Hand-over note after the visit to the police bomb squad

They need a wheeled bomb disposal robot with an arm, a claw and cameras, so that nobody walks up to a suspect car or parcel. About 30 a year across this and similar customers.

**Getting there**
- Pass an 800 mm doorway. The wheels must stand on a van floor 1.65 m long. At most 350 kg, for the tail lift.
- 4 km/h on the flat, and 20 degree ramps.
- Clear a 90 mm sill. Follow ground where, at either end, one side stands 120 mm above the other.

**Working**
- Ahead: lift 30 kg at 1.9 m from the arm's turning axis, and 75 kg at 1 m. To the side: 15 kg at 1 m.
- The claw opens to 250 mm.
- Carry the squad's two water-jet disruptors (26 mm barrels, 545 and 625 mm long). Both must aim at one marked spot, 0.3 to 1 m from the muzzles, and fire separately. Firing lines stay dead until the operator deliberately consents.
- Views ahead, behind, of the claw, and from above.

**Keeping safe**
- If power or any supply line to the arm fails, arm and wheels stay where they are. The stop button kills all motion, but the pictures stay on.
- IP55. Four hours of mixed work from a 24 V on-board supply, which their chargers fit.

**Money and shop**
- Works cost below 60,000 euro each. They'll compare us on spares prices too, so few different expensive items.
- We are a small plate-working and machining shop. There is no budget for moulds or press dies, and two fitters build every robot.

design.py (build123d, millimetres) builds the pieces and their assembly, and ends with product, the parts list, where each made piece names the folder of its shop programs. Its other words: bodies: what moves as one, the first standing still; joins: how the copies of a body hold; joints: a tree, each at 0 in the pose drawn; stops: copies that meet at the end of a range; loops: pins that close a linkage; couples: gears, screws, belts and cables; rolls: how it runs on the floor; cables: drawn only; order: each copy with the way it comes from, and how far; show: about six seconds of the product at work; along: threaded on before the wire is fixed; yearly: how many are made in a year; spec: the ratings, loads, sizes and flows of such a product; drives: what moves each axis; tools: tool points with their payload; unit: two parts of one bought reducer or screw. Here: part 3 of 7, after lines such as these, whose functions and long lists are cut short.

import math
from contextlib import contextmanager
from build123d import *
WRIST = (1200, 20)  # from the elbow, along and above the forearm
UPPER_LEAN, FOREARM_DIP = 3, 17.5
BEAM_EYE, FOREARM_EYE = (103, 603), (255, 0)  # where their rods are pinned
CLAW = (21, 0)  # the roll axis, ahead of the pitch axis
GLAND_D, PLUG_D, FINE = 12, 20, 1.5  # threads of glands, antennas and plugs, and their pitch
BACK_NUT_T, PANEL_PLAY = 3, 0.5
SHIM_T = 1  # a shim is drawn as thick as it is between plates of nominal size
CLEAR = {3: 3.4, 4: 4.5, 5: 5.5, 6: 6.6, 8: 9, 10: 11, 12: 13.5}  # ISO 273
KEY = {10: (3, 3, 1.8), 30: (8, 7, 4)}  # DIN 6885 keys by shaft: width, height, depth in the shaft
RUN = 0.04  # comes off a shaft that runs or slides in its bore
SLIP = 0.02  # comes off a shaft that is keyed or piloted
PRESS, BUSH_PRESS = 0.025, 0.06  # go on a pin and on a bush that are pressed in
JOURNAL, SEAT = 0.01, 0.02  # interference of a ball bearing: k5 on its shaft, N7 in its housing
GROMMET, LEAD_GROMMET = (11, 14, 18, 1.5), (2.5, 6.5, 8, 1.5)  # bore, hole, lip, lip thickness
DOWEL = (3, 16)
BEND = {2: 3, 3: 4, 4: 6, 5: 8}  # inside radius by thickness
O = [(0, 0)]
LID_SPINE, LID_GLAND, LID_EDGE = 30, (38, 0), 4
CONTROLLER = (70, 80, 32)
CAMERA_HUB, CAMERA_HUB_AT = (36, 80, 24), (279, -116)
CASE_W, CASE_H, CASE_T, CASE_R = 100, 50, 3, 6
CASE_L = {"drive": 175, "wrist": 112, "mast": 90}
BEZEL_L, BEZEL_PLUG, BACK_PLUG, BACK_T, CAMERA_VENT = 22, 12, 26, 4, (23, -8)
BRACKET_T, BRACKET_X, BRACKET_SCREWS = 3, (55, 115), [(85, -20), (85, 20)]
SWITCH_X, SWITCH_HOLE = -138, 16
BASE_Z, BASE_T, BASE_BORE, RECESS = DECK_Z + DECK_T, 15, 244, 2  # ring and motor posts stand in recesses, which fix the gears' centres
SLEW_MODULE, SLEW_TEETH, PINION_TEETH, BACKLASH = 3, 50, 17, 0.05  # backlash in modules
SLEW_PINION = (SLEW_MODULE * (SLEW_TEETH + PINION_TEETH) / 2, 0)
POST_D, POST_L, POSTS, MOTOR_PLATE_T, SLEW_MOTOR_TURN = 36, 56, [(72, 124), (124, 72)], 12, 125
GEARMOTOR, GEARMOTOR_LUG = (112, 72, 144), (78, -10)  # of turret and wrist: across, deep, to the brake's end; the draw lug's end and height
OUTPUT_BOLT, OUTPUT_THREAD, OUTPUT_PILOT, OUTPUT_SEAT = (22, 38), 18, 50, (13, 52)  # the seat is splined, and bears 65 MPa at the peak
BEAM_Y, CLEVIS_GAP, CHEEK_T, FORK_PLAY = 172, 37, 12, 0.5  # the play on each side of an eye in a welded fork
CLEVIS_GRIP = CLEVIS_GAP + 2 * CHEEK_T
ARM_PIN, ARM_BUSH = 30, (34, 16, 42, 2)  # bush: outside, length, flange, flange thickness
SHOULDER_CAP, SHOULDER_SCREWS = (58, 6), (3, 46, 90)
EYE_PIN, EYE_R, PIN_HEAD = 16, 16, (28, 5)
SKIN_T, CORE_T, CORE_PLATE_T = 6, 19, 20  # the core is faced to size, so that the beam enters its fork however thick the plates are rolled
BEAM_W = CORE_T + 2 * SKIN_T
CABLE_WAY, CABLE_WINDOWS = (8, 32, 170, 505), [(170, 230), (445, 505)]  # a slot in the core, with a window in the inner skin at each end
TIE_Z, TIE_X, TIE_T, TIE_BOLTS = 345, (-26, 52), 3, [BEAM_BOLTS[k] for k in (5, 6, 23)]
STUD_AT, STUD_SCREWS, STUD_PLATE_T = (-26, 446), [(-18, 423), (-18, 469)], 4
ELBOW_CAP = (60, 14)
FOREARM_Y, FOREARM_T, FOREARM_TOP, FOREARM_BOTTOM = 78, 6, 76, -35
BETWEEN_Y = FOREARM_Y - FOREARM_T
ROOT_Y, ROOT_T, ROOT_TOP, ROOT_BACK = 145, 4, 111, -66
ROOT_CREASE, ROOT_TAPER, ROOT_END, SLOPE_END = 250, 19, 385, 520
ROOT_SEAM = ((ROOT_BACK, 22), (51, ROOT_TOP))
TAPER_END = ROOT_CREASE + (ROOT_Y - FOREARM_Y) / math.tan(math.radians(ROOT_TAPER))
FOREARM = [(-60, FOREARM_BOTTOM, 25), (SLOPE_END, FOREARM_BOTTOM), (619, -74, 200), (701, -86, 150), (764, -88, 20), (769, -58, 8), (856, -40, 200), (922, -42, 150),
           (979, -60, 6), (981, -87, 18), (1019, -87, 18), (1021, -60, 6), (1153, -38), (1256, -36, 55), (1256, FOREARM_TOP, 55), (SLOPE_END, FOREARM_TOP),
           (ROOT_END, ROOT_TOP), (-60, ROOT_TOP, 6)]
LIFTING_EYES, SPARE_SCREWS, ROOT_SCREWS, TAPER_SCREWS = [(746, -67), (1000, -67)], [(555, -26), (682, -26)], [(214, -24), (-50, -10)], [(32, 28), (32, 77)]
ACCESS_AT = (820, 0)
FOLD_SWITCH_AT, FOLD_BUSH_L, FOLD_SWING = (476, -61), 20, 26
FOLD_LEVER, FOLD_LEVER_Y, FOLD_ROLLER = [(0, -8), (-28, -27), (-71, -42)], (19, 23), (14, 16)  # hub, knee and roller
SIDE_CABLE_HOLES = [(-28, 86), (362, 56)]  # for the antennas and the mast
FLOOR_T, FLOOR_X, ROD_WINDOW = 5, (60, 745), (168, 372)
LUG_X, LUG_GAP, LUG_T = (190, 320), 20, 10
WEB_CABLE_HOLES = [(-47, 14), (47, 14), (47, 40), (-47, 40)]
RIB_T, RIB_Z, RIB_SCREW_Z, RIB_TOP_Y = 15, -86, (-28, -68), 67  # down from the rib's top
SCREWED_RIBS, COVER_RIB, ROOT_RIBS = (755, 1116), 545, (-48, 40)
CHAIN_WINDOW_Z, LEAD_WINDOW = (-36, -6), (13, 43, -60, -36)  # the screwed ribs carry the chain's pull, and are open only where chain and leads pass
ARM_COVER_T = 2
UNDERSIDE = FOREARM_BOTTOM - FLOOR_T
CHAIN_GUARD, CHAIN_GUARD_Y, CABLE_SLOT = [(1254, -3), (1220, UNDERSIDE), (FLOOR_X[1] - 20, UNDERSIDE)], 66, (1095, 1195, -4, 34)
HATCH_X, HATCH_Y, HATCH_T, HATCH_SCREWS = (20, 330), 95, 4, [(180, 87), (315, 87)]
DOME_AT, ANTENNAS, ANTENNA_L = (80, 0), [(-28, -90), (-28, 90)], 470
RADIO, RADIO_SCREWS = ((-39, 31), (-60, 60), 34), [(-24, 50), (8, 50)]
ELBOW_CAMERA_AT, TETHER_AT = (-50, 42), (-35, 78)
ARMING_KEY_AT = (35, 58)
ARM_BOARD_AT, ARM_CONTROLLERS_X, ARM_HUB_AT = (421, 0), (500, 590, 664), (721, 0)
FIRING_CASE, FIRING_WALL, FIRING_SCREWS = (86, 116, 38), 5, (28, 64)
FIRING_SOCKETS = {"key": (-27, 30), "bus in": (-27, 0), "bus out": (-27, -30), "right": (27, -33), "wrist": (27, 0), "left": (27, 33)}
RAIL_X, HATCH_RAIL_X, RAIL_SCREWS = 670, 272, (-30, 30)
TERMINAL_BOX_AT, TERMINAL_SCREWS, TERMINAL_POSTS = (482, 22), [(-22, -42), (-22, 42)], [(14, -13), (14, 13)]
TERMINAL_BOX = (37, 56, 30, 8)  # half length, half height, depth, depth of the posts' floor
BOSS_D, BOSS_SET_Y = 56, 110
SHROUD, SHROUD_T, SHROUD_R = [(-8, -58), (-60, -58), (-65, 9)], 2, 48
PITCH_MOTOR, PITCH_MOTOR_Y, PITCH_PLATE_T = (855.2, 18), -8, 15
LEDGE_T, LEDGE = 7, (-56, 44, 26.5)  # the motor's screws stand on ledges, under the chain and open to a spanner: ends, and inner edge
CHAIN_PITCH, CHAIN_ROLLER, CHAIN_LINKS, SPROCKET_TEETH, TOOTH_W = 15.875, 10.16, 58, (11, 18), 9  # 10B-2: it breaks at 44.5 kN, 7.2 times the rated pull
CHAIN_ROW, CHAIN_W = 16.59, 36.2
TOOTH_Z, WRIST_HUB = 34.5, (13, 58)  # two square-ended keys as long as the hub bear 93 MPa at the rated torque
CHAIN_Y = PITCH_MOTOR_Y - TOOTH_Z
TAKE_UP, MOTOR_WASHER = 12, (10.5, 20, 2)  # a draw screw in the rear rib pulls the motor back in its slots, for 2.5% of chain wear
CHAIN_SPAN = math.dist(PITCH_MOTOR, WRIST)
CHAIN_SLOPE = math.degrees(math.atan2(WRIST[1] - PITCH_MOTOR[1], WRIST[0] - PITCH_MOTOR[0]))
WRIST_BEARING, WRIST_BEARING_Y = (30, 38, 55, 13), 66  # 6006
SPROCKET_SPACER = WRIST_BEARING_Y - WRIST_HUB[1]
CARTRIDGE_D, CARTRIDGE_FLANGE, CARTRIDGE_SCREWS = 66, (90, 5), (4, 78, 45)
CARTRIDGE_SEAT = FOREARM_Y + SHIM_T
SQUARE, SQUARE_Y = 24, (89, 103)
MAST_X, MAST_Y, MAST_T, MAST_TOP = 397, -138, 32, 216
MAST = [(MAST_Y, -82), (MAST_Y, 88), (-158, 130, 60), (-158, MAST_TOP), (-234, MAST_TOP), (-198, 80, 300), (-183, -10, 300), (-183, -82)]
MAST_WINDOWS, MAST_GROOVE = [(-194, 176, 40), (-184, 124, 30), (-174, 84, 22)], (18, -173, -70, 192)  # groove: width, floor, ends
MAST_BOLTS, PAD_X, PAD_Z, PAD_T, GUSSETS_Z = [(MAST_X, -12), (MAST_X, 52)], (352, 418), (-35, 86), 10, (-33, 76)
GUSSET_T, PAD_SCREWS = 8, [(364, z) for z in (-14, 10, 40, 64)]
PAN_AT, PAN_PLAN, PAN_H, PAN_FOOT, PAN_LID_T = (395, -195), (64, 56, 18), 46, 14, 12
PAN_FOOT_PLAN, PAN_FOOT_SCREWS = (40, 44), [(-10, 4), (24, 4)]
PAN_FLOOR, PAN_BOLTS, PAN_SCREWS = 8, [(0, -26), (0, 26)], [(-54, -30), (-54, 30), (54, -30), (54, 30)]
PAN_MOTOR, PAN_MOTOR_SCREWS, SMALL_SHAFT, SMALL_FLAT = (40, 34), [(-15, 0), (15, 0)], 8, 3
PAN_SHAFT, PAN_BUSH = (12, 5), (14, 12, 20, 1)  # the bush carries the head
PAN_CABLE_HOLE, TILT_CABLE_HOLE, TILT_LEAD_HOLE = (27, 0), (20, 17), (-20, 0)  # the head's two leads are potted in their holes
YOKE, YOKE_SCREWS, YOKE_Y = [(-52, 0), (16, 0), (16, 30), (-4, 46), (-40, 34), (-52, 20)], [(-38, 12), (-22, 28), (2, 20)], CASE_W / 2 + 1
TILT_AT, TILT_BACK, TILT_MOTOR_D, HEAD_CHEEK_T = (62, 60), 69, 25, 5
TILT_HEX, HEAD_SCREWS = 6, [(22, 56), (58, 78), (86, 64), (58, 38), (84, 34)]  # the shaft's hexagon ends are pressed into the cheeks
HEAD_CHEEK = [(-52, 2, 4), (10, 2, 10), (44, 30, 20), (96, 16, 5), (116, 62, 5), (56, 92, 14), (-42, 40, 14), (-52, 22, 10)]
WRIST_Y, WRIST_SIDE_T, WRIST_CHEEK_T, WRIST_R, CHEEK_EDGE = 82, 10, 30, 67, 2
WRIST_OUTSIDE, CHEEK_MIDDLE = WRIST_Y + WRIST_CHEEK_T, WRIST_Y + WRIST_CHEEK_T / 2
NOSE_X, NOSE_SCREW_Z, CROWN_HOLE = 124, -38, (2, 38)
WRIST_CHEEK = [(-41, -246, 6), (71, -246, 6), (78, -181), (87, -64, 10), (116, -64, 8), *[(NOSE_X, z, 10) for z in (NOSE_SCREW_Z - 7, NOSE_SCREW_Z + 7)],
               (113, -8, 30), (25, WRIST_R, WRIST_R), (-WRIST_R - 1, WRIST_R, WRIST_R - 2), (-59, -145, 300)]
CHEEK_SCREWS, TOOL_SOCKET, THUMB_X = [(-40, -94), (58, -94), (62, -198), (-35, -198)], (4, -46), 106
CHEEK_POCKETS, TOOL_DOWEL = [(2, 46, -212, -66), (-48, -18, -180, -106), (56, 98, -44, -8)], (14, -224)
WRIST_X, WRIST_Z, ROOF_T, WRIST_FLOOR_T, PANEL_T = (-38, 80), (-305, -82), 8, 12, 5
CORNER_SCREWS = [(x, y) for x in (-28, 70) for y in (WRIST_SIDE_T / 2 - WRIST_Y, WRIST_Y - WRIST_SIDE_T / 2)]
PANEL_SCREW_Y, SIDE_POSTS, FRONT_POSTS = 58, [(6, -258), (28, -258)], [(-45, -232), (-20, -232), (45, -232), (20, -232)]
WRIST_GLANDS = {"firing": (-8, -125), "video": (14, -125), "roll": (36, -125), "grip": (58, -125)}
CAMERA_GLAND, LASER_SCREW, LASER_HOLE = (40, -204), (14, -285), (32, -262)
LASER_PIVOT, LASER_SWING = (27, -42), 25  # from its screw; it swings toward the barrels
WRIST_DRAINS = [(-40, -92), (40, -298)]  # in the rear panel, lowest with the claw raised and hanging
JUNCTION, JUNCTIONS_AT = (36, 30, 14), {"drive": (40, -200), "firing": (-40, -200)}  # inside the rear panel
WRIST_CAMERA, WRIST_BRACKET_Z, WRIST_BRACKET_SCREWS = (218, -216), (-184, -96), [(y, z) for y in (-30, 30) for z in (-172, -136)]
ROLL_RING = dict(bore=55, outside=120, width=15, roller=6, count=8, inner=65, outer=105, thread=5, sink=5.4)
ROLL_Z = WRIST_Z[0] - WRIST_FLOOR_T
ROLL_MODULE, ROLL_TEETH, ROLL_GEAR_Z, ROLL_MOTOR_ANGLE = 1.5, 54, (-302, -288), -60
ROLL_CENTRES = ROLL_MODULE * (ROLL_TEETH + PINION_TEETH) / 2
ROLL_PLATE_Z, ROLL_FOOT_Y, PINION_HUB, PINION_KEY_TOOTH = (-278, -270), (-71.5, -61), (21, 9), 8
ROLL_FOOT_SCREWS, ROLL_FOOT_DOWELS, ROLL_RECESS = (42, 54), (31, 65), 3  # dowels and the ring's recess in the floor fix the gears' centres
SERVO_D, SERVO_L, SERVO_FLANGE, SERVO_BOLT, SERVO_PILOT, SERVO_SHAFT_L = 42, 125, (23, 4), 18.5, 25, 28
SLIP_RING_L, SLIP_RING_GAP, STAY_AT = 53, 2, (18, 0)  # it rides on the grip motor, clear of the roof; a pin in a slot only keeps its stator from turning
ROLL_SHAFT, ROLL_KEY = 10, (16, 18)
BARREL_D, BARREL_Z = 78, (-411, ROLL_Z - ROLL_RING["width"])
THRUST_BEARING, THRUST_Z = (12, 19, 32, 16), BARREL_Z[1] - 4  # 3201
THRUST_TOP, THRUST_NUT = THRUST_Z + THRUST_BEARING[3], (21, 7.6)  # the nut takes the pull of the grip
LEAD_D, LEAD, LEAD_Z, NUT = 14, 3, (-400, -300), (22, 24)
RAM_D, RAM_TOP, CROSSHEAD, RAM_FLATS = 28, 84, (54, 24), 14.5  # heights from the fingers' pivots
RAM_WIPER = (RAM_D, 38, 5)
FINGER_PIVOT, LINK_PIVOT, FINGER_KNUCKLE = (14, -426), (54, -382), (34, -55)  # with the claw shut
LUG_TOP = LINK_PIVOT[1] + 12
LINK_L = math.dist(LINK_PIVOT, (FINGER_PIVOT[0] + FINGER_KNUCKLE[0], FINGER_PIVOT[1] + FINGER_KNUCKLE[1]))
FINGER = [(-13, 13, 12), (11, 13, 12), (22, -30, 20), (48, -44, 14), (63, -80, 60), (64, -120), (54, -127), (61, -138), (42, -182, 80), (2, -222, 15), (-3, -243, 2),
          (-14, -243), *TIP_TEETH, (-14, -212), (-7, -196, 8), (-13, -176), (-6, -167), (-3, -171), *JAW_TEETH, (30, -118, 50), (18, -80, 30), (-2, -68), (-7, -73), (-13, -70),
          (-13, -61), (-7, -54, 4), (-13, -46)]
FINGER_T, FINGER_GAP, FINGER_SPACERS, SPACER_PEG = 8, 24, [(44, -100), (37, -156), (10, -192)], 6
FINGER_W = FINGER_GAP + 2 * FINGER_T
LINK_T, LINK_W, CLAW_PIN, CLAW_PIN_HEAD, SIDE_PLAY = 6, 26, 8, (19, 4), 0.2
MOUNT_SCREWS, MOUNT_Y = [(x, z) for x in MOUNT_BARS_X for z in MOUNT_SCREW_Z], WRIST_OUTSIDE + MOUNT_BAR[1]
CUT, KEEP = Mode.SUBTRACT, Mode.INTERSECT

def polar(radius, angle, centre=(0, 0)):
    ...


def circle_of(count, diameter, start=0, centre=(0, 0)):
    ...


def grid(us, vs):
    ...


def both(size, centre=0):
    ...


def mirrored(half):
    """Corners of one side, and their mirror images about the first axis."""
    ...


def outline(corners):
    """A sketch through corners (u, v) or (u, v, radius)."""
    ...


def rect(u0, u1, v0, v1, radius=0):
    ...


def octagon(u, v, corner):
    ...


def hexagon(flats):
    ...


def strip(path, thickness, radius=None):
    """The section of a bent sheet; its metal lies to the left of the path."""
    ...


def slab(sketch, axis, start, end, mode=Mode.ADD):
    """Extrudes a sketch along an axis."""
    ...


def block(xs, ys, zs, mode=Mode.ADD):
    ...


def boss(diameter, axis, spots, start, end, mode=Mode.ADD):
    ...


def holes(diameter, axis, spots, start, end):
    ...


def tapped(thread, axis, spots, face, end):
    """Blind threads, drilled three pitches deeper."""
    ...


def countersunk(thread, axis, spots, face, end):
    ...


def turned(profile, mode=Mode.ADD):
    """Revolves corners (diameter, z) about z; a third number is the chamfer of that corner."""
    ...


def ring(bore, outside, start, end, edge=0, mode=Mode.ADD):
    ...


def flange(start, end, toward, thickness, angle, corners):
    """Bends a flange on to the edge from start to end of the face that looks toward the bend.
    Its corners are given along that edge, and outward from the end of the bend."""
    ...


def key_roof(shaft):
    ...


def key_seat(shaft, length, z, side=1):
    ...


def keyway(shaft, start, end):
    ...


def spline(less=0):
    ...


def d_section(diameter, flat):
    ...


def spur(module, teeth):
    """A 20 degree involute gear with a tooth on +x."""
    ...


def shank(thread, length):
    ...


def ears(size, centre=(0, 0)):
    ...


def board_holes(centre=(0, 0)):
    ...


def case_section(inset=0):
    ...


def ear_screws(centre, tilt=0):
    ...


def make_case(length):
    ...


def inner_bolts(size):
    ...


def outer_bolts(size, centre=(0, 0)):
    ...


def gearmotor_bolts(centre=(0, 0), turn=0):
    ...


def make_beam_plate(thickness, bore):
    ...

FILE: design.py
def make_beam_core():
    with BuildPart() as core:
        add(make_beam_plate(CORE_T, ARM_BUSH[0]))
        slab(rect(*CABLE_WAY, 11), "Y", *both(CORE_T), CUT)
        slab(rect(BEAM_EYE[0] - 25, BEAM_EYE[0] + 30, BEAM_EYE[1] - 80, BEAM_EYE[1] + 80), "Y", *both(CORE_T), CUT)  # room for the rod's eye
    return core.part


def make_beam_tie():
    half, (back, front) = BEAM_Y - BEAM_W / 2, TIE_X
    with BuildPart() as tie:
        slab(strip([(half, TIE_Z - 100), (half, TIE_Z), (-half, TIE_Z), (-half, TIE_Z - 100)], TIE_T), "X", back, front)
        slab(outline([(back, TIE_Z), (back, TIE_Z - 40), (back + 8, TIE_Z - 95, 4), (front, TIE_Z - 38, 6), (front, TIE_Z)]), "Y", *both(half), KEEP)
        holes(CLEAR[5], "Y", TIE_BOLTS, *both(half))
        for y in (-105, -35, 35, 105):
            slab(rect(-4, 30, *both(24, y), 16), "Z", TIE_Z - TIE_T, TIE_Z, CUT)
    return tie.part


def make_stud_plate():
    (x, low), (_, high) = STUD_SCREWS
    with BuildPart() as plate:
        slab(outline([(x + 9, low - 9, 7), (x + 9, high + 9, 7), (x - 8, high + 9, 7), (STUD_AT[0] - 14, STUD_AT[1], 16), (x - 8, low - 9, 7)]), "Y", *both(STUD_PLATE_T / 2))
        holes(CLEAR[5], "Y", STUD_SCREWS, *both(STUD_PLATE_T))
        holes(8.2, "Y", [STUD_AT], *both(STUD_PLATE_T))
    return plate.part


def make_accessory_stud():
    with BuildPart() as peg:
        turned([(0, 0.5 - STUD_PLATE_T), (8, 0.5 - STUD_PLATE_T, 0.5), (8, 0), (14, 0), (14, 14), (22, 14), (22, 20, 1.5), (0, 20)])
    return peg.part


def make_bush(bore, size):
    seat, long, collar, thick = size
    with BuildPart() as bush:
        turned([(bore, thick - long), (seat + BUSH_PRESS, thick - long, 0.5), (seat + BUSH_PRESS, 0), (collar, 0), (collar, thick), (bore, thick, 0.5)])
    return bush.part


def make_shoulder_pin():
    cap, thick = SHOULDER_CAP
    with BuildPart() as pin:
        turned([(0, -CLEVIS_GRIP), (ARM_PIN - RUN, -CLEVIS_GRIP, 1), (ARM_PIN - RUN, 0), (cap, 0), (cap, thick, 1), (0, thick)])
        countersunk(4, "Z", circle_of(*SHOULDER_SCREWS), thick, 0)
    return pin.part


def make_elbow_shaft():
    half = BEAM_Y + CLEVIS_GAP / 2
    with BuildPart() as shaft:
        turned([(0, -half), (ARM_PIN - RUN, -half, 1), (ARM_PIN - RUN, half, 1), (0, half)])
        for side in (-1, 1):
            tapped(10, "Z", O, side * half, side * (half - 20))
    return shaft.part


def make_elbow_cap():
    outside, thick = ELBOW_CAP
    with BuildPart() as cap:
        turned([(CLEAR[10], 0), (outside, 0, 0.5), (outside, thick, 2), (22, thick), (22, thick - 6), (CLEAR[10], thick - 6)])
    return cap.part


# ---- Forearm
def rib_screws():
    return grid(SCREWED_RIBS, [FOREARM_TOP + z for z in RIB_SCREW_Z])


def shifted(spots, centre):
    return [(u + centre[0], v + centre[1]) for u, v in spots]


def root_y(x):
    """Half the forearm's width on its taper."""
    return ROOT_Y - (x - ROOT_CREASE) * math.tan(math.radians(ROOT_TAPER))


def taper_frame(side):
    return Pos(ROOT_CREASE, side * ROOT_Y, 0) * Rot(0, 0, -side * ROOT_TAPER)


def make_forearm_side():
    through = both(FOREARM_T)
    with BuildPart() as side:
        slab(outline(FOREARM), "Y", *both(FOREARM_T / 2))
        holes(BOSS_D + 0.4, "Y", O, *through)
        holes(CARTRIDGE_D, "Y", [WRIST], *through)
        holes(13, "Y", LIFTING_EYES, *through)
        holes(PLUG_D, "Y", [ACCESS_AT], *through)
        holes(14, "Y", shifted(TERMINAL_POSTS, TERMINAL_BOX_AT), *through)
        holes(GROMMET[1], "Y", SIDE_CABLE_HOLES, *through)
        holes(CLEAR[6], "Y", rib_screws(), *through)
        holes(5, "Y", circle_of(*CARTRIDGE_SCREWS, WRIST) + SPARE_SCREWS + shifted(TERMINAL_SCREWS, TERMINAL_BOX_AT), *through)
    return side.part


def make_left_root_side():
    end = TAPER_END - ROOT_T * math.cos(math.radians(ROOT_TAPER)) / math.tan(math.radians(ROOT_TAPER))
    with BuildPart() as side:
        slab(strip([(end, root_y(end)), (ROOT_CREASE, ROOT_Y), (ROOT_BACK, ROOT_Y)], ROOT_T), "Z", -60, ROOT_TOP)
        slab(outline([(SLOPE_END, FOREARM_BOTTOM), (FLOOR_X[0] - 2, FOREARM_BOTTOM), (20, -58, 40), (-60, -58, 50), (*ROOT_SEAM[0], 20), ROOT_SEAM[1], (SLOPE_END, ROOT_TOP)]),
             "Y", 0, ROOT_Y, KEEP)
        holes(BOSS_D + 0.4, "Y", O, 0, ROOT_Y)
        holes(5, "Y", ROOT_SCREWS, 0, ROOT_Y)
        with Locations(taper_frame(1)):
            holes(5, "Y", TAPER_SCREWS, -ROOT_T, 0)
        start, end = ((x - ROOT_CREASE) / math.cos(math.radians(ROOT_TAPER)) for x in (ROOT_END, SLOPE_END))
        slope = outline([(start, ROOT_TOP), (end, FOREARM_TOP), (end, ROOT_TOP)])
        extrude(taper_frame(1) * (Plane.XZ * slope), amount=2 * ROOT_T, both=True, mode=CUT)
    return side.part


def make_right_root_side():
    with BuildPart() as side:
        add(make_left_root_side())
        mirror(about=Plane.XZ, mode=Mode.REPLACE)
    return side.part


def make_elbow_shroud():
    with BuildPart() as shroud:
        slab(strip(SHROUD[::-1], SHROUD_T, SHROUD_R), "Y", *both(ROOT_Y - ROOT_T))
    return shroud.part


def chain_guard_screws():
    return grid((FLOOR_X[1] - 10, SCREWED_RIBS[1]), both(CHAIN_GUARD_Y))


def cable_slot(more=0):
    x0, x1, y0, y1 = CABLE_SLOT
    return rect(x0 - more, x1 + more, y0 - more, y1 + more, 8 + more)


def make_fairlead():
    lip = GROMMET[3]
    with BuildPart() as fairlead:
        slab(cable_slot(), "Z", -ARM_COVER_T, 0)
        for z in (0, -ARM_COVER_T - lip):
            slab(cable_slot(1.5), "Z", z, z + lip)
        slab(cable_slot(-2), "Z", -ARM_COVER_T - lip, lip, CUT)
    return fairlead.part


def make_chain_guard():
    under = UNDERSIDE - ARM_COVER_T, UNDERSIDE
    with BuildPart() as guard:
        slab(strip(CHAIN_GUARD, ARM_COVER_T), "Y", *both(BETWEEN_Y - 1))
        slab(cable_slot(), "Z", *under, CUT)
        holes(CLEAR[4], "Z", chain_guard_screws(), *under)
    return guard.part


def make_fold_switch():
    """Under the forearm; its roller meets the middle cylinder's guard as the elbow folds."""
    with BuildPart() as switch:  # its case hangs on a panel bush
        slab(rect(-10, 10, -9, 9, 3), "Z", 2 * FOLD_LEVER[0][1], 0)
        boss(GLAND_D, "Z", O, 0, FOLD_BUSH_L)
        holes(6, "Y", FOLD_LEVER[:1], -5, 9)
    return switch.part


def make_fold_switch_lever():
    (_, hub_z), (knee_x, knee_z), (tip_x, tip_z) = FOLD_LEVER
    low, high = FOLD_LEVER_Y
    with BuildPart() as lever:
        boss(6, "Y", FOLD_LEVER[:1], -5, high)
        slab(outline([(4, hub_z - 4), (knee_x + 3, knee_z - 6, 12), (tip_x + 1, tip_z - 5), (tip_x - 1, tip_z + 5), (knee_x - 3, knee_z + 6, 4), (-4, hub_z + 4)]), "Y", low, high)
        boss(12, "Y", FOLD_LEVER[::2], low, high)
        boss(FOLD_ROLLER[0], "Y", FOLD_LEVER[2:], high, high + FOLD_ROLLER[1])
    return lever.part


def make_forearm_floor():
    start, end = FLOOR_X
    with BuildPart() as floor:
        slab(outline(mirrored([(start, ROOT_Y), (ROOT_CREASE, ROOT_Y), (TAPER_END, FOREARM_Y), (SLOPE_END - 2, FOREARM_Y), (SLOPE_END - 2, BETWEEN_Y), (end, BETWEEN_Y)])), "Z", -FLOOR_T, 0)
        slab(rect(*ROD_WINDOW, *both(LUG_GAP / 2 + 2), 6), "Z", -FLOOR_T, 0, CUT)
        for side in (-1, 1):
            slab(rect(start + 20, ROD_WINDOW[0] - 18, side * 22, side * 62, 10), "Z", -FLOOR_T, 0, CUT)
        holes(4, "Z", [spot for x in ARM_CONTROLLERS_X for spot in ears(CONTROLLER, (x, 0))], -FLOOR_T, 0)
        holes(3, "Z", board_holes(ARM_BOARD_AT), -FLOOR_T, 0)
        holes(GLAND_D + PANEL_PLAY, "Z", [FOLD_SWITCH_AT], -FLOOR_T, 0)
        holes(4, "Z", chain_guard_screws()[:2] + ears(CAMERA_HUB, ARM_HUB_AT) + shifted(firing_screws(), ARM_BOARD_AT), -FLOOR_T, 0)
    return floor.part


def firing_screws():
    return grid(*map(both, FIRING_SCREWS))


def make_firing_case():
    """A hood that seals the firing board to the forearm's floor, with a gland over each of its sockets."""
    (long, wide, high), wall = FIRING_CASE, FIRING_WALL
    with BuildPart() as case:
        slab(rect(*both(long / 2), *both(FIRING_SCREWS[1] + 5), 6), "Z", 0, wall)
        slab(rect(*both(long / 2), *both(wide / 2), 6), "Z", wall, high)
        slab(rect(*both(long / 2 - wall), *both(wide / 2 - wall), 8), "Z", 0, high - wall, CUT)
        holes(CLEAR[4], "Z", firing_screws(), 0, wall)
        holes(GLAND_D, "Z", FIRING_SOCKETS.values(), high - wall, high)
    return case.part


def make_root_top():
    with BuildPart() as top:
        slab(outline(mirrored([(ROOT_SEAM[1][0], ROOT_Y), (ROOT_CREASE, ROOT_Y), (ROOT_END, root_y(ROOT_END))])), "Z", 0, ROOT_T)
        slab(rect(64, HATCH_X[1] - 20, *both(BETWEEN_Y - 2), 10), "Z", 0, ROOT_T, CUT)
        holes(4, "Z", mirrored(HATCH_SCREWS), 0, ROOT_T)
    return top.part


def make_root_web():
    with BuildPart() as web:
        slab(rect(*both(BETWEEN_Y), -10, 60), "X", *both(FOREARM_T / 2))
        holes(GROMMET[1], "X", WEB_CABLE_HOLES, *both(FOREARM_T))
    return web.part


def make_rod_lug():
    with BuildPart() as lug:
        slab(outline([(LUG_X[0], FOREARM_BOTTOM), (FOREARM_EYE[0] + 25, FOREARM_BOTTOM), (LUG_X[1], -10), (LUG_X[1], 50), (LUG_X[0], 50)]), "Y", *both(LUG_T / 2))
        holes(EYE_PIN, "Y", [FOREARM_EYE], *both(LUG_T))
    return lug.part


def make_elbow_boss():
    with BuildPart() as hub:
        ring(ARM_PIN, BOSS_D, BETWEEN_Y - 4, BEAM_Y - CLEVIS_GAP / 2, 1)
        holes(8, "Y", [(0, BOSS_SET_Y)], 0, BOSS_D)
    return hub.part


def pitch_plate_screws():
    return grid([PITCH_MOTOR_Y - PITCH_PLATE_T / 2], RIB_SCREW_Z)


def draw_screw():
    return [(PITCH_MOTOR_Y - GEARMOTOR_LUG[1], PITCH_MOTOR[1] - FOREARM_TOP)]


def chain_window_y():
    return both(CHAIN_W / 2 + 1.4, CHAIN_Y)


def make_rib_plate(windows):
    with BuildPart() as rib:
        slab(rect(*both(BETWEEN_Y), RIB_Z, 0), "X", *both(RIB_T / 2))
        for window in windows:
            slab(rect(*window, 3), "X", *both(RIB_T), CUT)
        holes(CLEAR[6], "X", pitch_plate_screws(), *both(RIB_T))
        holes(CLEAR[8], "X", draw_screw(), *both(RIB_T))
        tapped(4, "Z", grid([0], both(RIB_TOP_Y)), 0, -10)
        tapped(4, "Z", grid([0], both(CHAIN_GUARD_Y)), RIB_Z, RIB_Z + 8)
    return rib.part


def make_rib():
    with BuildPart() as rib:
        add(make_rib_plate([(*ys, RIB_Z + 12, CHAIN_WINDOW_Z[1]) for ys in (chain_window_y(), (draw_screw()[0][0] + 11, 58))]))
        for side in (-1, 1):
            holes(6, "Y", grid([0], RIB_SCREW_Z), side * 56, side * BETWEEN_Y)
    return rib.part


def make_motor_rib():
    with BuildPart() as rib:
        add(make_rib_plate([(*chain_window_y(), *CHAIN_WINDOW_Z), LEAD_WINDOW]))
        for side in (-1, 1):
            tapped(6, "Y", grid([0], RIB_SCREW_Z), side * BETWEEN_Y, side * (BETWEEN_Y - 12))
    return rib.part


def make_radio_cover():
    (back, low), (front, top) = ROOT_SEAM
    reach = BEND[ROOT_T] + ROOT_T
    start, edge, drop = back + reach + 2, ROOT_Y - reach, top - BEND[ROOT_T] - low
    long = (drop - 2) * (front - back) / (top - low) - reach - 2
    deep = long * (top - low) / (front - back)
    with BuildPart() as cover:
        block((back + reach, front - 0.5), both(edge), (top, top + ROOT_T))
        flange((back + reach, edge, top), (back + reach, -edge, top), (0, 0, -1), ROOT_T, 90, [(2 * edge, drop, 5), (0, drop, 5)])
        flange((start, -edge, top), (start + long, -edge, top), (0, 0, -1), ROOT_T, 90, [(0, deep)])
        flange((start + long, edge, top), (start, edge, top), (0, 0, -1), ROOT_T, 90, [(long, deep)])
        holes(CLEAR[4], "Z", grid(ROOT_RIBS, both(RIB_TOP_Y)) + mirrored(RADIO_SCREWS), top, top + ROOT_T)
        holes(GLAND_D + PANEL_PLAY, "Z", ANTENNAS, top, top + ROOT_T)
        holes(GLAND_D + PANEL_PLAY, "X", [ELBOW_CAMERA_AT, TETHER_AT], back, back + ROOT_T)
        holes(SWITCH_HOLE + PANEL_PLAY, "X", [ARMING_KEY_AT], back, back + ROOT_T)
    return cover.part


def make_hatch():
    with BuildPart() as hatch:
        slab(rect(*HATCH_X, *both(HATCH_Y), 14), "Z", 0, HATCH_T)
        holes(CLEAR[4], "Z", mirrored(HATCH_SCREWS) + grid(ROOT_RIBS[1:], both(RIB_TOP_Y)) + shifted(grid(RAIL_SCREWS, [0]), (HATCH_RAIL_X, 0)), 0, HATCH_T)
        holes(GLAND_D + PANEL_PLAY, "Z", [DOME_AT], 0, HATCH_T)
    return hatch.part


def cover_screws():
    return grid((COVER_RIB, *SCREWED_RIBS), both(RIB_TOP_Y))


def make_forearm_cover():
    (x, z), reach = WRIST, FOREARM_TOP - WRIST[1]
    with BuildPart() as cover:
        slab(strip([(ROOT_END + 1, ROOT_TOP + 1), (SLOPE_END + 1, FOREARM_TOP), (x + 25, FOREARM_TOP), (x + reach + 1, z + 24), (x + reach + 1, z - 20)], ARM_COVER_T), "Y", *both(FOREARM_Y))
        holes(CLEAR[4], "Z", cover_screws() + shifted(grid(RAIL_SCREWS, [0]), (RAIL_X, 0)), FOREARM_TOP, FOREARM_TOP + ARM_COVER_T)
    return cover.part


def make_accessory_rail():
    with BuildPart() as rail:
        slab(rect(-48, 48, -20, 20, 4), "Z", 0, 18)
        for x in (-44, 8, 44):
            block(both(5, x), both(20), (11, 18), CUT)
        tapped(4, "Z", grid(RAIL_SCREWS, [0]), 0, 10)
    return rail.part


def make_terminal_guard():
    long, high, deep, floor = TERMINAL_BOX
    with BuildPart() as guard:
        slab(rect(*both(long), *both(high), 5), "Z", 0, deep)
        slab(rect(-6, 2 * long, -34, 34, 10), "Z", floor, deep, CUT)
        holes(CLEAR[5], "Z", TERMINAL_SCREWS, 0, deep)
        holes(8, "Z", TERMINAL_POSTS, 0, floor)
    return guard.part


def make_binding_post():
    with BuildPart() as post:
        turned([(0, -8), (8, -8), (8, 0), (15, 0), (15, 4), (10, 4), (10, 6), (14, 6), (13, 20, 1), (4, 20), (4, 10), (0, 10)])
    return post.part


def make_access_plug():
    with BuildPart() as plug:
        turned([(0, -FOREARM_T), (20, -FOREARM_T, 1), (20, 0), (28, 0), (28, 4, 2), (0, 4)])
        slab(hexagon(8), "Z", 0, 4, CUT)
    return plug.part


def make_radio():
    xs, ys, high = RADIO
    with BuildPart() as radio:
        slab(rect(*xs, *ys, 4), "Z", -high, 0)
        holes(4, "Z", mirrored(RADIO_SCREWS), -9, 0)
    return radio.part


def make_antenna():
    with BuildPart() as whip:
        turned([(0, -8), (12, -8), (12, 0), (20, 0), (20, 14, 2), (14, 14), (14, 24), (17, 24), (17, 90), (15, 94), (15, ANTENNA_L, 2), (0, ANTENNA_L)])
    return whip.part

def make_dome_antenna():
    with BuildPart() as dome:
        revolve(Plane.XZ * outline([(0, -8), (6, -8), (6, 0), (48, 0), (46, 28, 22), (0, 34)]), Axis.Z)
    return dome.part


def make_elbow_camera():
    with BuildPart() as camera:
        slab(rect(-14, 14, -32, 32, 9), "Z", 0, 76)
        boss(20, "Z", grid([0], both(15)), 76, 80)
        boss(12, "Z", O, -7, 0)
    return camera.part


# ---- Wrist pitch drive
def make_pitch_motor_plate():
    start, end, (x, z), through = SCREWED_RIBS[0] + RIB_T / 2, SCREWED_RIBS[1] - RIB_T / 2, PITCH_MOTOR, (-PITCH_PLATE_T, 0)
    with BuildPart() as plate:
        slab(outline([(start, -4), (x - 52, z - 54, 10), (x + 45, z - 54, 10), (x + 130, -4, 30), (end, -4), (end, 60), (x + 130, 60, 30), (x + 45, z + 54, 10),
                      (x - 52, z + 54, 10), (start, 60)]), "Y", *through)
        for (u, v), wide in [(PITCH_MOTOR, OUTPUT_PILOT + 0.3), *((spot, CLEAR[10]) for spot in gearmotor_bolts(PITCH_MOTOR))]:
            slab(rect(u - TAKE_UP - wide / 2, u + wide / 2 + 1, *both(wide / 2, v), wide / 2), "Y", *through, CUT)
        for side in (-1, 1):
            slab(rect(x + LEDGE[0], x + LEDGE[1], z + side * LEDGE[2], z + side * 80, 8), "Y", -PITCH_PLATE_T, -LEDGE_T, CUT)
        for face, inward in ((start, 17), (end, -17)):
            tapped(6, "X", grid([-PITCH_PLATE_T / 2], [FOREARM_TOP + z for z in RIB_SCREW_Z]), face, face + inward)
    return plate.part


def make_slewing_motor_plate():
    x = SLEW_PINION[0]
    with BuildPart() as plate:
        slab(outline(mirrored([(x - 59, 60, 40), (48, 146, 22), (86, 146, 22), (x + 57.5, 72, 22)])), "Z", 0, MOTOR_PLATE_T)
        holes(OUTPUT_PILOT, "Z", [SLEW_PINION], 0, MOTOR_PLATE_T)
        holes(CLEAR[10], "Z", mirrored(POSTS), 0, MOTOR_PLATE_T)
        holes(POST_D, "Z", mirrored(POSTS), MOTOR_PLATE_T - RECESS, MOTOR_PLATE_T)
        countersunk(10, "Z", gearmotor_bolts(SLEW_PINION, SLEW_MOTOR_TURN), MOTOR_PLATE_T, 0)
    return plate.part


def pitch_radius(teeth):
    return CHAIN_PITCH / 2 / math.sin(math.pi / teeth)


def chain_rollers():
    """The middle of each roller, clockwise from the top of the small sprocket; the large one lies on +x."""
    (few, many), (small, large) = SPROCKET_TEETH, map(pitch_radius, SPROCKET_TEETH)
    lean = math.degrees(math.asin((large - small) / CHAIN_SPAN))
    wrap = many * (180 + 2 * lean) / 360
    run = (CHAIN_LINKS - wrap - few * (180 - 2 * lean) / 360) / 2
    start, end = Vector(polar(small, 90 + lean)), Vector(polar(large, 90 + lean, (CHAIN_SPAN, 0)))
    rollers = []
    for k in range(CHAIN_LINKS):
        if k < run:
            rollers.append(tuple(start + (end - start) * (k / run))[:2])
        elif k < run + wrap:
            rollers.append(polar(large, 90 + lean - (k - run) * 360 / many, (CHAIN_SPAN, 0)))
        elif k < 2 * run + wrap:
            x, y, _ = end + (start - end) * ((k - run - wrap) / run)
            rollers.append((x, -y))
        else:
            rollers.append(polar(small, -90 - lean - (k - 2 * run - wrap) * 360 / few))
    return rollers


def make_sprocket(teeth, centre, slope, hub):
    """Unbored. Its seats lie under the rollers of a chain that rises by slope from +x."""
    x, y = min(chain_rollers(), key=lambda r: math.dist(r, (centre + math.copysign(50, centre - 1), 0)))
    phase, radius, seat = slope + math.degrees(math.atan2(y, x - centre)), pitch_radius(teeth), CHAIN_ROLLER / 2 + 0.05
    with BuildPart() as sprocket:
        for row in both(CHAIN_ROW / 2):
            boss(2 * radius + 7, "Z", O, *both(TOOTH_W / 2, row))
        gap = outline([(radius + 8, -2 * seat), (radius - 2 * seat, 0, 0.98 * seat), (radius + 8, 2 * seat)])
        extrude([(Rot(0, 0, phase + 360 * k / teeth) * gap).face() for k in range(teeth)], amount=CHAIN_ROW, both=True, mode=CUT)
        holes(2 * seat, "Z", circle_of(teeth, 2 * radius, phase), *both(CHAIN_ROW))
        boss(round(2 * radius - 18), "Z", O, *hub)
    return sprocket.part


def make_motor_sprocket():
    hub = [z - TOOTH_Z for z in OUTPUT_SEAT]
    with BuildPart() as sprocket:
        add(make_sprocket(SPROCKET_TEETH[0], 0, CHAIN_SLOPE, hub))
        slab(spline(), "Z", *hub, CUT)
    return sprocket.part


def make_wrist_sprocket():
    hub, bore = [z + CHAIN_Y for z in WRIST_HUB], WRIST_BEARING[0]
    with BuildPart() as sprocket:
        add(make_sprocket(SPROCKET_TEETH[1], CHAIN_SPAN, CHAIN_SLOPE - FOREARM_DIP, hub))
        holes(bore, "Z", O, *hub)
        block(both(key_roof(bore)), both(KEY[bore][0] / 2), hub, CUT)
    return sprocket.part


def make_chain():
    small, large = map(pitch_radius, SPROCKET_TEETH)
    lean = 90 + math.degrees(math.asin((large - small) / CHAIN_SPAN))
    with BuildPart() as chain:
        with BuildSketch(mode=Mode.PRIVATE) as plates:  # the links' plates are one band a side
            for more, mode in ((7, Mode.ADD), (-7, CUT)):
                with BuildLine():
                    near = ThreePointArc(*[polar(small + more, a) for a in (lean, 180, -lean)])
                    far = ThreePointArc(*[polar(large + more, a, (CHAIN_SPAN, 0)) for a in (-lean, 0, lean)])
                    Line(near @ 1, far @ 0)
                    Line(far @ 1, near @ 0)
                make_face(mode=mode)
        for row, side in grid(both(CHAIN_ROW / 2), (-1, 1)):
            slab(plates.sketch, "Z", row + side * 4.8, row + side * CHAIN_ROW / 2)
        boss(CHAIN_ROLLER, "Z", chain_rollers(), *both(CHAIN_ROW / 2 + 5))
    return chain.part


def make_bearing_cartridge():
    seat, wide, pilot = WRIST_BEARING[2] - SEAT, WRIST_BEARING[3], CARTRIDGE_D - RUN
    disc, face = CARTRIDGE_FLANGE[0], CARTRIDGE_SEAT + CARTRIDGE_FLANGE[1]
    with BuildPart() as cartridge:
        turned([(seat, WRIST_BEARING_Y, 0.5), (pilot, WRIST_BEARING_Y, 1), (pilot, CARTRIDGE_SEAT), (disc, CARTRIDGE_SEAT), (disc, face, 0.5), (seat - 7, face),
                (seat - 7, WRIST_BEARING_Y + wide), (seat, WRIST_BEARING_Y + wide)])
        holes(CLEAR[5], "Z", circle_of(*CARTRIDGE_SCREWS), CARTRIDGE_SEAT, face)
    return cartridge.part


def make_cartridge_shim():
    with BuildPart() as shim:  # cut from 0.1 to 2 thick, and chosen to the forearm's width so that the bearings keep 0.1 of end float
        ring(CARTRIDGE_D + 0.5, CARTRIDGE_FLANGE[0], 0, SHIM_T)
        holes(CLEAR[5], "Z", circle_of(*CARTRIDGE_SCREWS), 0, SHIM_T)
    return shim.part


def make_wrist_shaft():
    """z runs toward the robot's right."""
    d, (start, end) = WRIST_BEARING[0], SQUARE_Y
    seat, collar, (low, high) = d + JOURNAL, WRIST_HUB[0] - SPROCKET_SPACER, WRIST_HUB
    with BuildPart() as shaft:
        turned([(0, -end), (seat, -end, 1), (seat, -WRIST_BEARING_Y), (d + 6, -WRIST_BEARING_Y), (d + 6, collar), (seat, collar), (seat, end, 1), (0, end)])
        for side in (-1, 1):
            key_seat(d, high - low + KEY[d][0], (low + high) / 2, side)
            with Locations((0, 0, side * (start + end) / 2)), PolarLocations(SQUARE, 4):
                Box(SQUARE, d, end - start, mode=CUT)
    return shaft.part


def make_sprocket_spacer():
    with BuildPart() as spacer:
        ring(WRIST_BEARING[0] + 0.2, WRIST_BEARING[0] + 7, 0, SPROCKET_SPACER, 0.5)
    return spacer.part


# ---- Camera mast and head
def make_mast_gusset():
    start, end = PAD_X
    with BuildPart() as gusset:
        slab(outline([(start, -root_y(start)), (end, -root_y(end)), (end, MAST_Y + PAD_T), (start, MAST_Y + PAD_T)]), "Z", 0, GUSSET_T)
    return gusset.part


def make_mast_pad():
    with BuildPart() as pad:
        slab(rect(*PAD_X, *PAD_Z, 2), "Y", 0, PAD_T)
        holes(8, "Y", MAST_BOLTS, 0, PAD_T)
        holes(5, "Y", PAD_SCREWS, 0, PAD_T)
    return pad.part


def make_mast():
    wide, floor, low, high = MAST_GROOVE
    with BuildPart() as mast:  # it is unbolted for stowing, and doesn't fold
        slab(outline(MAST), "X", *both(MAST_T / 2))
        for y, z, long in MAST_WINDOWS:
            slab(rect(*both(11, y), *both(long / 2, z), 11), "X", *both(MAST_T), CUT)
        slab(rect(*both(wide / 2), low, high, wide / 2), "Y", floor - 70, floor, CUT)
        holes(CLEAR[8], "Y", shifted(MAST_BOLTS, (-MAST_X, 0)), floor, MAST_Y)
        tapped(6, "Z", shifted(PAN_BOLTS, (PAN_AT[0] - MAST_X, PAN_AT[1])), MAST_TOP, MAST_TOP - 14)
    return mast.part


def make_pan_housing():
    x, y = PAN_FOOT_PLAN
    with BuildPart() as housing:
        slab(rect(*both(x), *both(y), 8), "Z", 0, PAN_FOOT)
        slab(octagon(*PAN_PLAN), "Z", PAN_FOOT, PAN_H)
        slab(rect(-34, 34, -38, 38, 10), "Z", PAN_FLOOR, PAN_H, CUT)
        holes(CLEAR[6], "Z", PAN_BOLTS, 0, PAN_FLOOR)
        holes(GLAND_D, "Z", [PAN_CABLE_HOLE], 0, PAN_FLOOR)
        tapped(4, "Z", PAN_SCREWS, PAN_H, PAN_H - 10)
        tapped(4, "Y", PAN_FOOT_SCREWS, -y, 6 - y)
    return housing.part


def make_pan_lid():
    with BuildPart() as lid:
        slab(octagon(*PAN_PLAN), "Z", 0, PAN_LID_T)
        chamfer(lid.edges().group_by(Axis.Z)[-1], LID_EDGE)
        holes(PAN_BUSH[0], "Z", O, 0, PAN_LID_T)
        countersunk(4, "Z", PAN_SCREWS + PAN_MOTOR_SCREWS, PAN_LID_T, 0)
    return lid.part


def make_pan_gearmotor():
    d, long = PAN_MOTOR
    with BuildPart() as motor:
        turned([(0, -long), (d, -long, 2), (d, 0), (PAN_SHAFT[0] + 0.1, 0), (PAN_SHAFT[0] + 0.1, -16), (0, -16)])
        holes(4, "Z", PAN_MOTOR_SCREWS, -10, 0)
    return motor.part


def make_d_shaft(diameter, flat, start, flat_from, end):
    with BuildPart() as shaft:
        boss(diameter - SLIP, "Z", O, start, flat_from)
        slab(d_section(diameter - SLIP, flat), "Z", flat_from, end)
    return shaft.part


def make_pan_gearmotor_shaft():
    with BuildPart() as shaft:
        add(make_d_shaft(PAN_SHAFT[0] - SLIP, PAN_SHAFT[1], -15.9, PAN_LID_T + 3, PAN_LID_T + 21))
        holes(6.4, "Z", O, -10, PAN_LID_T + 21)
    return shaft.part


def make_head_yoke():
    with BuildPart() as yoke:
        slab(outline(YOKE), "Y", *both(YOKE_Y))
        holes(PAN_SHAFT[0], "Z", O, 0, 50)
        holes(4, "X", [(0, 10)], 0, 20)
        for side in (-1, 1):
            tapped(4, "Y", YOKE_SCREWS, side * YOKE_Y, side * (YOKE_Y - 9))
    return yoke.part


def make_head_cheek_blank():
    with BuildPart() as cheek:
        slab(outline(HEAD_CHEEK), "Y", *both(HEAD_CHEEK_T / 2))
        holes(TILT_HEX - 0.1, "Y", [TILT_AT], *both(HEAD_CHEEK_T))
        holes(CLEAR[4], "Y", YOKE_SCREWS, *both(HEAD_CHEEK_T))
        holes(4, "Y", HEAD_SCREWS, *both(HEAD_CHEEK_T))
    return cheek.part


def make_head_cheek():
    with BuildPart() as cheek:
        add(make_head_cheek_blank())
        slab(Pos(*TILT_AT) * Rot(0, 0, 30) * hexagon(TILT_HEX), "Y", *both(HEAD_CHEEK_T), CUT)
    return cheek.part


def make_mast_camera_case():
    with BuildPart() as case:
        add(make_case(CASE_L["mast"]))
        holes(TILT_MOTOR_D, "Y", [(-TILT_BACK, 0)], *both(CASE_W))
        holes(CLEAR[4], "Z", tilt_block_screws(), -CASE_H, 0)
    return case.part


def tilt_block_screws():
    return grid([18 - TILT_BACK], both(33))


def make_tilt_block():
    back = -CASE_L["mast"]
    with BuildPart() as plug:
        slab(case_section(), "X", back - BACK_T, back)
        slab(case_section(CASE_T + 0.2), "X", back, 24 - TILT_BACK)
        holes(TILT_MOTOR_D, "Y", [(-TILT_BACK, 0)], *both(CASE_W))
        holes(5, "X", O, back - BACK_T, -TILT_BACK)
        holes(5.5, "X", [TILT_CABLE_HOLE], back - BACK_T, 0)
        holes(5.5, "X", [TILT_LEAD_HOLE], back - BACK_T, -TILT_BACK)
        tapped(4, "Z", tilt_block_screws(), -CASE_H / 2, 11.5 - CASE_H / 2)
    return plug.part


def make_tilt_gearmotor():
    with BuildPart() as motor:
        ring(SMALL_SHAFT + 0.1, TILT_MOTOR_D - 0.1, *both(YOKE_Y - 0.2), 0.5)
    return motor.part


def make_tilt_gearmotor_shaft():
    with BuildPart() as shaft:
        slab(Rot(0, 0, 30) * hexagon(TILT_HEX + PRESS), "Z", *both(YOKE_Y + HEAD_CHEEK_T))
        boss(SMALL_SHAFT, "Z", O, *both(YOKE_Y))
    return shaft.part


# ---- Wrist
def make_wrist_cheek():
    """The left cheek without the threads for the disruptor mount."""
    with BuildPart() as cheek:
        slab(outline(WRIST_CHEEK), "Y", WRIST_Y, WRIST_OUTSIDE)
        chamfer(cheek.edges().group_by(Axis.Y)[-1], CHEEK_EDGE)
        holes(CARTRIDGE_FLANGE[0] + 6, "Y", O, WRIST_Y, SQUARE_Y[0])
        slab(rect(*both(SQUARE / 2 + 0.03), *both(SQUARE / 2 + 0.03), 3), "Y", WRIST_Y, SQUARE_Y[1] + 0.5, CUT)
        for pocket in CHEEK_POCKETS:
            slab(rect(*pocket, 12), "Y", WRIST_Y, WRIST_OUTSIDE - 5, CUT)
        holes(CLEAR[8], "Y", [TOOL_DOWEL], WRIST_OUTSIDE - 10, WRIST_OUTSIDE)
        holes(16, "Y", [TOOL_SOCKET], WRIST_OUTSIDE - 14, WRIST_OUTSIDE)
        countersunk(6, "Y", CHEEK_SCREWS, WRIST_OUTSIDE, WRIST_Y)
        tapped(6, "Z", [(THUMB_X, CHEEK_MIDDLE)], WRIST_CHEEK[3][1], WRIST_CHEEK[3][1] + 12)
        holes(3.5, "Y", [CROWN_HOLE], WRIST_OUTSIDE - 6, WRIST_OUTSIDE)
        tapped(4, "X", [(CHEEK_MIDDLE, NOSE_SCREW_Z)], NOSE_X, NOSE_X - 10)
    return cheek.part


def make_left_wrist_cheek():
    with BuildPart() as cheek:
        add(make_wrist_cheek())
        tapped(6, "Y", MOUNT_SCREWS, WRIST_OUTSIDE, WRIST_OUTSIDE - 17)
    return cheek.part


def make_right_wrist_cheek():
    with BuildPart() as cheek:
        add(make_wrist_cheek())
        mirror(about=Plane.XZ, mode=Mode.REPLACE)
    return cheek.part


def roll_motor():
    return polar(ROLL_CENTRES, ROLL_MOTOR_ANGLE, CLAW)


def servo_bolts(centre=(0, 0)):
    return grid(both(SERVO_BOLT, centre[0]), both(SERVO_BOLT, centre[1]))


def roll_foot(xs):
    return grid(xs, [sum(ROLL_FOOT_Y) / 2])


def panel_screws():
    return grid(both(PANEL_SCREW_Y), (WRIST_Z[0] - WRIST_FLOOR_T / 2, WRIST_Z[1] + ROOF_T / 2))


def make_wrist_side():
    (back, front), (low, high) = WRIST_X, WRIST_Z
    with BuildPart() as side:
        slab(outline([(back - 14, high), (back - PANEL_T, low), (front + PANEL_T, low), (front + PANEL_T, high)]), "Y", *both(WRIST_SIDE_T / 2))
        holes(6, "Y", CHEEK_SCREWS, *both(WRIST_SIDE_T))
        holes(8, "Y", SIDE_POSTS, *both(WRIST_SIDE_T))
        for face, inward in ((low, 15), (high, -15)):
            tapped(5, "Z", [(x, 0) for x, _ in CORNER_SCREWS[::2]], face, face + inward)
    return side.part


def make_wrist_end(thickness, below=0):
    with BuildPart() as plate:
        slab(rect(*WRIST_X, *both(WRIST_Y)), "Z", -below, thickness)
        holes(CLEAR[5], "Z", CORNER_SCREWS, -below, thickness)
        for face, inward in zip(WRIST_X, (9, -9)):
            tapped(4, "X", grid(both(PANEL_SCREW_Y), [thickness / 2]), face, face + inward)
    return plate.part


def make_wrist_floor():
    with BuildPart() as floor:
        add(make_wrist_end(WRIST_FLOOR_T, ROLL_RECESS))
        holes(ROLL_RING["outside"] + RUN, "Z", [CLAW], -ROLL_RECESS, 0)
        block(WRIST_X, both(30), (-ROLL_RECESS, 0), CUT)
        holes(92, "Z", [CLAW], 0, WRIST_FLOOR_T)
        holes(5, "Z", outer_bolts(ROLL_RING, CLAW), 0, WRIST_FLOOR_T)
        holes(CLEAR[4], "Z", roll_foot(ROLL_FOOT_SCREWS), -ROLL_RECESS, WRIST_FLOOR_T)
        holes(DOWEL[0], "Z", roll_foot(ROLL_FOOT_DOWELS), -ROLL_RECESS, WRIST_FLOOR_T)
    return floor.part


def make_wrist_roof():
    with BuildPart() as roof:
        add(make_wrist_end(ROOF_T))
        holes(DOWEL[0], "Z", shifted([STAY_AT], CLAW), 0, ROOF_T)
    return roof.part


def make_wrist_panel(glands):
    with BuildPart() as panel:
        slab(rect(*both(WRIST_Y - WRIST_SIDE_T - 0.7), ROLL_Z, WRIST_Z[1] + ROOF_T, 2), "X", 0, PANEL_T)
        holes(CLEAR[4], "X", panel_screws(), 0, PANEL_T)
        holes(GLAND_D, "X", glands, 0, PANEL_T)
    return panel.part


def make_wrist_rear_panel():
    with BuildPart() as panel:
        add(make_wrist_panel([*WRIST_GLANDS.values(), *WRIST_DRAINS]))
        holes(4, "X", [spot[::-1] for centre in JUNCTIONS_AT.values() for spot in ears(JUNCTION, centre[::-1])], 0, PANEL_T)
    return panel.part


def make_wrist_front_panel():
    with BuildPart() as panel:
        add(make_wrist_panel([CAMERA_GLAND]))
        holes(5, "X", WRIST_BRACKET_SCREWS + [LASER_SCREW], 0, PANEL_T)
        holes(8, "X", FRONT_POSTS, 0, PANEL_T)
        holes(LEAD_GROMMET[1], "X", [LASER_HOLE], 0, PANEL_T)
    return panel.part


def make_left_camera_arm():
    base, outer, (low, high) = WRIST_X[1] + PANEL_T, CASE_W / 2 + BRACKET_T, WRIST_BRACKET_Z
    x, z = WRIST_CAMERA[0], WRIST_CAMERA[1] + CASE_L["wrist"] - BACK_PLUG / 2
    with BuildPart() as bracket:
        slab(strip([(x + 18, outer), (base, outer), (base, 14)], BRACKET_T), "Z", low, high)
        slab(outline([(base, low), (x - 36, low, 6), (x - 28, z - 18, 6), (x + 18, z - 18, 6), (x + 18, high - 4, 6), (base + 20, high), (base, high)]), "Y", *both(CASE_W), KEEP)
        holes(CLEAR[4], "Y", ear_screws((x, z)), *both(CASE_W))
        holes(CLEAR[5], "X", WRIST_BRACKET_SCREWS, base, base + BRACKET_T)
    return bracket.part


def make_right_camera_arm():
    with BuildPart() as bracket:
        add(make_left_camera_arm())
        mirror(about=Plane.XZ, mode=Mode.REPLACE)
    return bracket.part


def make_laser_bracket():
    x, z = LASER_PIVOT
    with BuildPart() as bracket:
        slab(outline([(0, 9), (0, -26), (x - 15, z - 7), (x - 9.1, z - 7), (x - 9.1, z + 12), (5, -16), (5, 9)]), "Y", -7, 7)
        holes(CLEAR[5], "X", O, 0, 5)
        holes(6, "X", [(0, z)], x - 15, x)
    return bracket.part


def make_laser_pointer():
    x, z = LASER_PIVOT
    with BuildPart() as laser:
        boss(18, "Z", [(x, 0)], z - 36, z + 16)
        boss(6 - RUN, "X", [(0, z)], x - 14.9, x)
    return laser.part


def make_thumb_screw():
    with BuildPart() as screw:
        turned([*shank(6, 10), (6, 0), (12, 0), (12, 3), (24, 3, 1), (24, 11, 1), (0, 11)])
    return screw.part


# ---- Claw roll and grip
def make_roll_motor_plate():
    (x, y), sole, (under, top) = roll_motor(), WRIST_Z[0], ROLL_PLATE_Z
    xs, bolts = both(SERVO_FLANGE[0] + 1, x), servo_bolts((x, y))
    with BuildPart() as plate:
        block(xs, (ROLL_FOOT_Y[0], y + SERVO_FLANGE[0] + 0.5), (under, top))
        block(xs, ROLL_FOOT_Y, (sole, under))
        fillet(plate.edges().filter_by(Axis.Z).group_by(Axis.Y)[-1], 3)
        holes(SERVO_PILOT, "Z", [(x, y)], under, top)
        holes(4, "Z", bolts[1::2], under, top)
        tapped(4, "Z", bolts[::2], top, top - 10)
        tapped(4, "Z", roll_foot(ROLL_FOOT_SCREWS), sole, sole + 12)
        holes(DOWEL[0], "Z", roll_foot(ROLL_FOOT_DOWELS), sole, sole + 10)
    return plate.part


def make_claw_gearmotor(shaft):
    half, thick = SERVO_FLANGE
    with BuildPart() as motor:
        turned([(0, -SERVO_L), (30, -SERVO_L), (30, 10 - SERVO_L), (SERVO_D, 10 - SERVO_L, 2), (SERVO_D, 0), (SERVO_PILOT - 0.05, 0), (SERVO_PILOT - 0.05, 2), (0, 2)])
        slab(rect(*both(half), *both(half), 4), "Z", -thick, 0)
        holes(shaft + 0.1, "Z", O, -16, 2)
        holes(CLEAR[4], "Z", servo_bolts(), -thick, 0)
    return motor.part


def make_roll_gearmotor_shaft():
    with BuildPart() as shaft:
        boss(ROLL_SHAFT - SLIP, "Z", O, -15.9, SERVO_SHAFT_L)
        key_seat(ROLL_SHAFT, *ROLL_KEY)
    return shaft.part


def make_roll_pinion():
    (low, high), (hub, long) = ROLL_GEAR_Z, PINION_HUB
    with BuildPart() as pinion:
        slab(spur(ROLL_MODULE, PINION_TEETH), "Z", low - high, 0)
        boss(hub, "Z", O, 0, long)
        holes(ROLL_SHAFT, "Z", O, low - high, long)
        keyway(ROLL_SHAFT, low - high, long)
        holes(4, "X", [(0, long / 2)], 0, hub)
    return pinion.part


def make_roll_spindle():
    (low, high), seat, wide, pilot = ROLL_GEAR_Z, THRUST_BEARING[2] - SEAT, THRUST_BEARING[3], ROLL_RING["bore"] - SLIP
    with BuildPart() as spindle:
        turned([(0, THRUST_Z), (pilot, THRUST_Z, 0.5), (pilot, ROLL_Z), (76, ROLL_Z), (76, low), (0, low)])
        slab(spur(ROLL_MODULE, ROLL_TEETH), "Z", low, high)
        holes(SERVO_PILOT, "Z", O, THRUST_Z, high)
        turned([(0, THRUST_Z), (seat + 1, THRUST_Z), (seat, THRUST_Z + 0.5), (seat, THRUST_Z + wide), (0, THRUST_Z + wide)], CUT)
        holes(CLEAR[5], "Z", inner_bolts(ROLL_RING)[::2], ROLL_Z, high)
        tapped(4, "Z", servo_bolts(), high, high - 10)
    return spindle.part


def make_slip_ring():
    with BuildPart() as stator:
        turned([(0, 0), (44, 0), (44, -4), (22, -4), (22, -SLIP_RING_L), (10.1, -SLIP_RING_L), (10.1, -20), (0, -20)])
        block(both(5, STAY_AT[0]), both(DOWEL[0] / 2 + 0.1), (-4, 0), CUT)
    return stator.part


def make_slip_ring_rotor():
    end = ROLL_GEAR_Z[1] + SERVO_L - WRIST_Z[1] + SLIP_RING_GAP
    with BuildPart() as rotor:  # its slit cup grips the end of the grip motor
        turned([(0, -20.1), (10, -20.1), (10, end + 3), (34, end + 3), (34, end - 8), (30 - BUSH_PRESS, end - 8), (30 - BUSH_PRESS, end), (0, end)])
        with Locations((0, 0, end - 4)), PolarLocations(16, 6):
            Box(6, 2, 8, mode=CUT)
    return rotor.part


def make_claw_barrel():
    (low, high), (y, z) = BARREL_Z, LINK_PIVOT
    with BuildPart() as barrel:
        with BuildSketch(mode=Mode.PRIVATE) as lugs:
            Circle(BARREL_D / 2)
            RectangleRounded(FINGER_W, 2 * y + 22, 3)
            fillet([v for v in lugs.vertices() if abs(v.Y) < BARREL_D / 2 and 1 < abs(v.X) < FINGER_W / 2 + 1], 7.5)
        slab(lugs.sketch, "Z", low, LUG_TOP)
        boss(BARREL_D, "Z", O, LUG_TOP, high)
        holes(RAM_D, "Z", O, low, high)
        holes(RAM_WIPER[1], "Z", O, low, low + RAM_WIPER[2])
        holes(ROLL_RING["bore"], "Z", O, THRUST_Z, high)
        holes(CLEAR[5], "Z", inner_bolts(ROLL_RING)[1::2], low, high)
        holes(9.5, "Z", inner_bolts(ROLL_RING)[1::2], low, high - 39)
        holes(CLAW_PIN, "X", grid(both(y), [z]), *both(FINGER_W))
    return barrel.part

def make_lead_screw():
    d, (low, high) = THRUST_BEARING[0], LEAD_Z
    with BuildPart() as screw:
        turned([(0, low), (LEAD_D, low, 1), (LEAD_D, THRUST_Z - 3), (17, THRUST_Z - 3), (17, THRUST_Z), (d + JOURNAL, THRUST_Z), (d + JOURNAL, THRUST_TOP - 2),
                (d, THRUST_TOP - 2), (d, high, 0.5), (0, high)])
        slab(d_section(SMALL_SHAFT, SMALL_FLAT + SLIP), "Z", high - 17, high, CUT)
    return screw.part


def make_ram():
    head, high = CROSSHEAD
    with BuildPart() as ram:
        turned([(0, -high / 2), (head, -high / 2, 1), (head, high / 2, 1), (RAM_D - RUN, high / 2), (RAM_D - RUN, RAM_TOP, 0.5), (0, RAM_TOP)])
        holes(NUT[0], "Z", O, RAM_TOP - NUT[1] - 2 * FINE, RAM_TOP)  # M22 x 1.5 for the nut
        holes(NUT[0] - FINE, "Z", O, high, RAM_TOP)
        for side in (-1, 1):
            block((side * (FINGER_GAP / 2 - SIDE_PLAY), side * head), both(head), (-high / 2, RAM_FLATS), CUT)
        holes(CLAW_PIN, "X", grid(both(FINGER_PIVOT[0]), [0]), *both(head))
    return ram.part


def make_finger_plate():
    with BuildPart() as plate:
        slab(outline(FINGER), "X", *both(FINGER_T / 2))
        holes(CLAW_PIN, "X", [(0, 0), FINGER_KNUCKLE], *both(FINGER_T))
        holes(SPACER_PEG, "X", FINGER_SPACERS, *both(FINGER_T))
    return plate.part


def make_finger_spacer():
    peg = SPACER_PEG + PRESS
    with BuildPart() as spacer:
        turned(mirrored([(0, FINGER_W / 2), (peg, FINGER_W / 2, 0.5), (peg, FINGER_GAP / 2), (12, FINGER_GAP / 2)]))
    return spacer.part


def make_finger_link():
    with BuildPart() as link:
        slab(rect(*both(LINK_W / 2), -LINK_L - LINK_W / 2, LINK_W / 2, LINK_W / 2), "X", *both(LINK_T / 2))
        holes(CLAW_PIN, "X", [(0, 0), (0, -LINK_L)], *both(LINK_T))
    return link.part
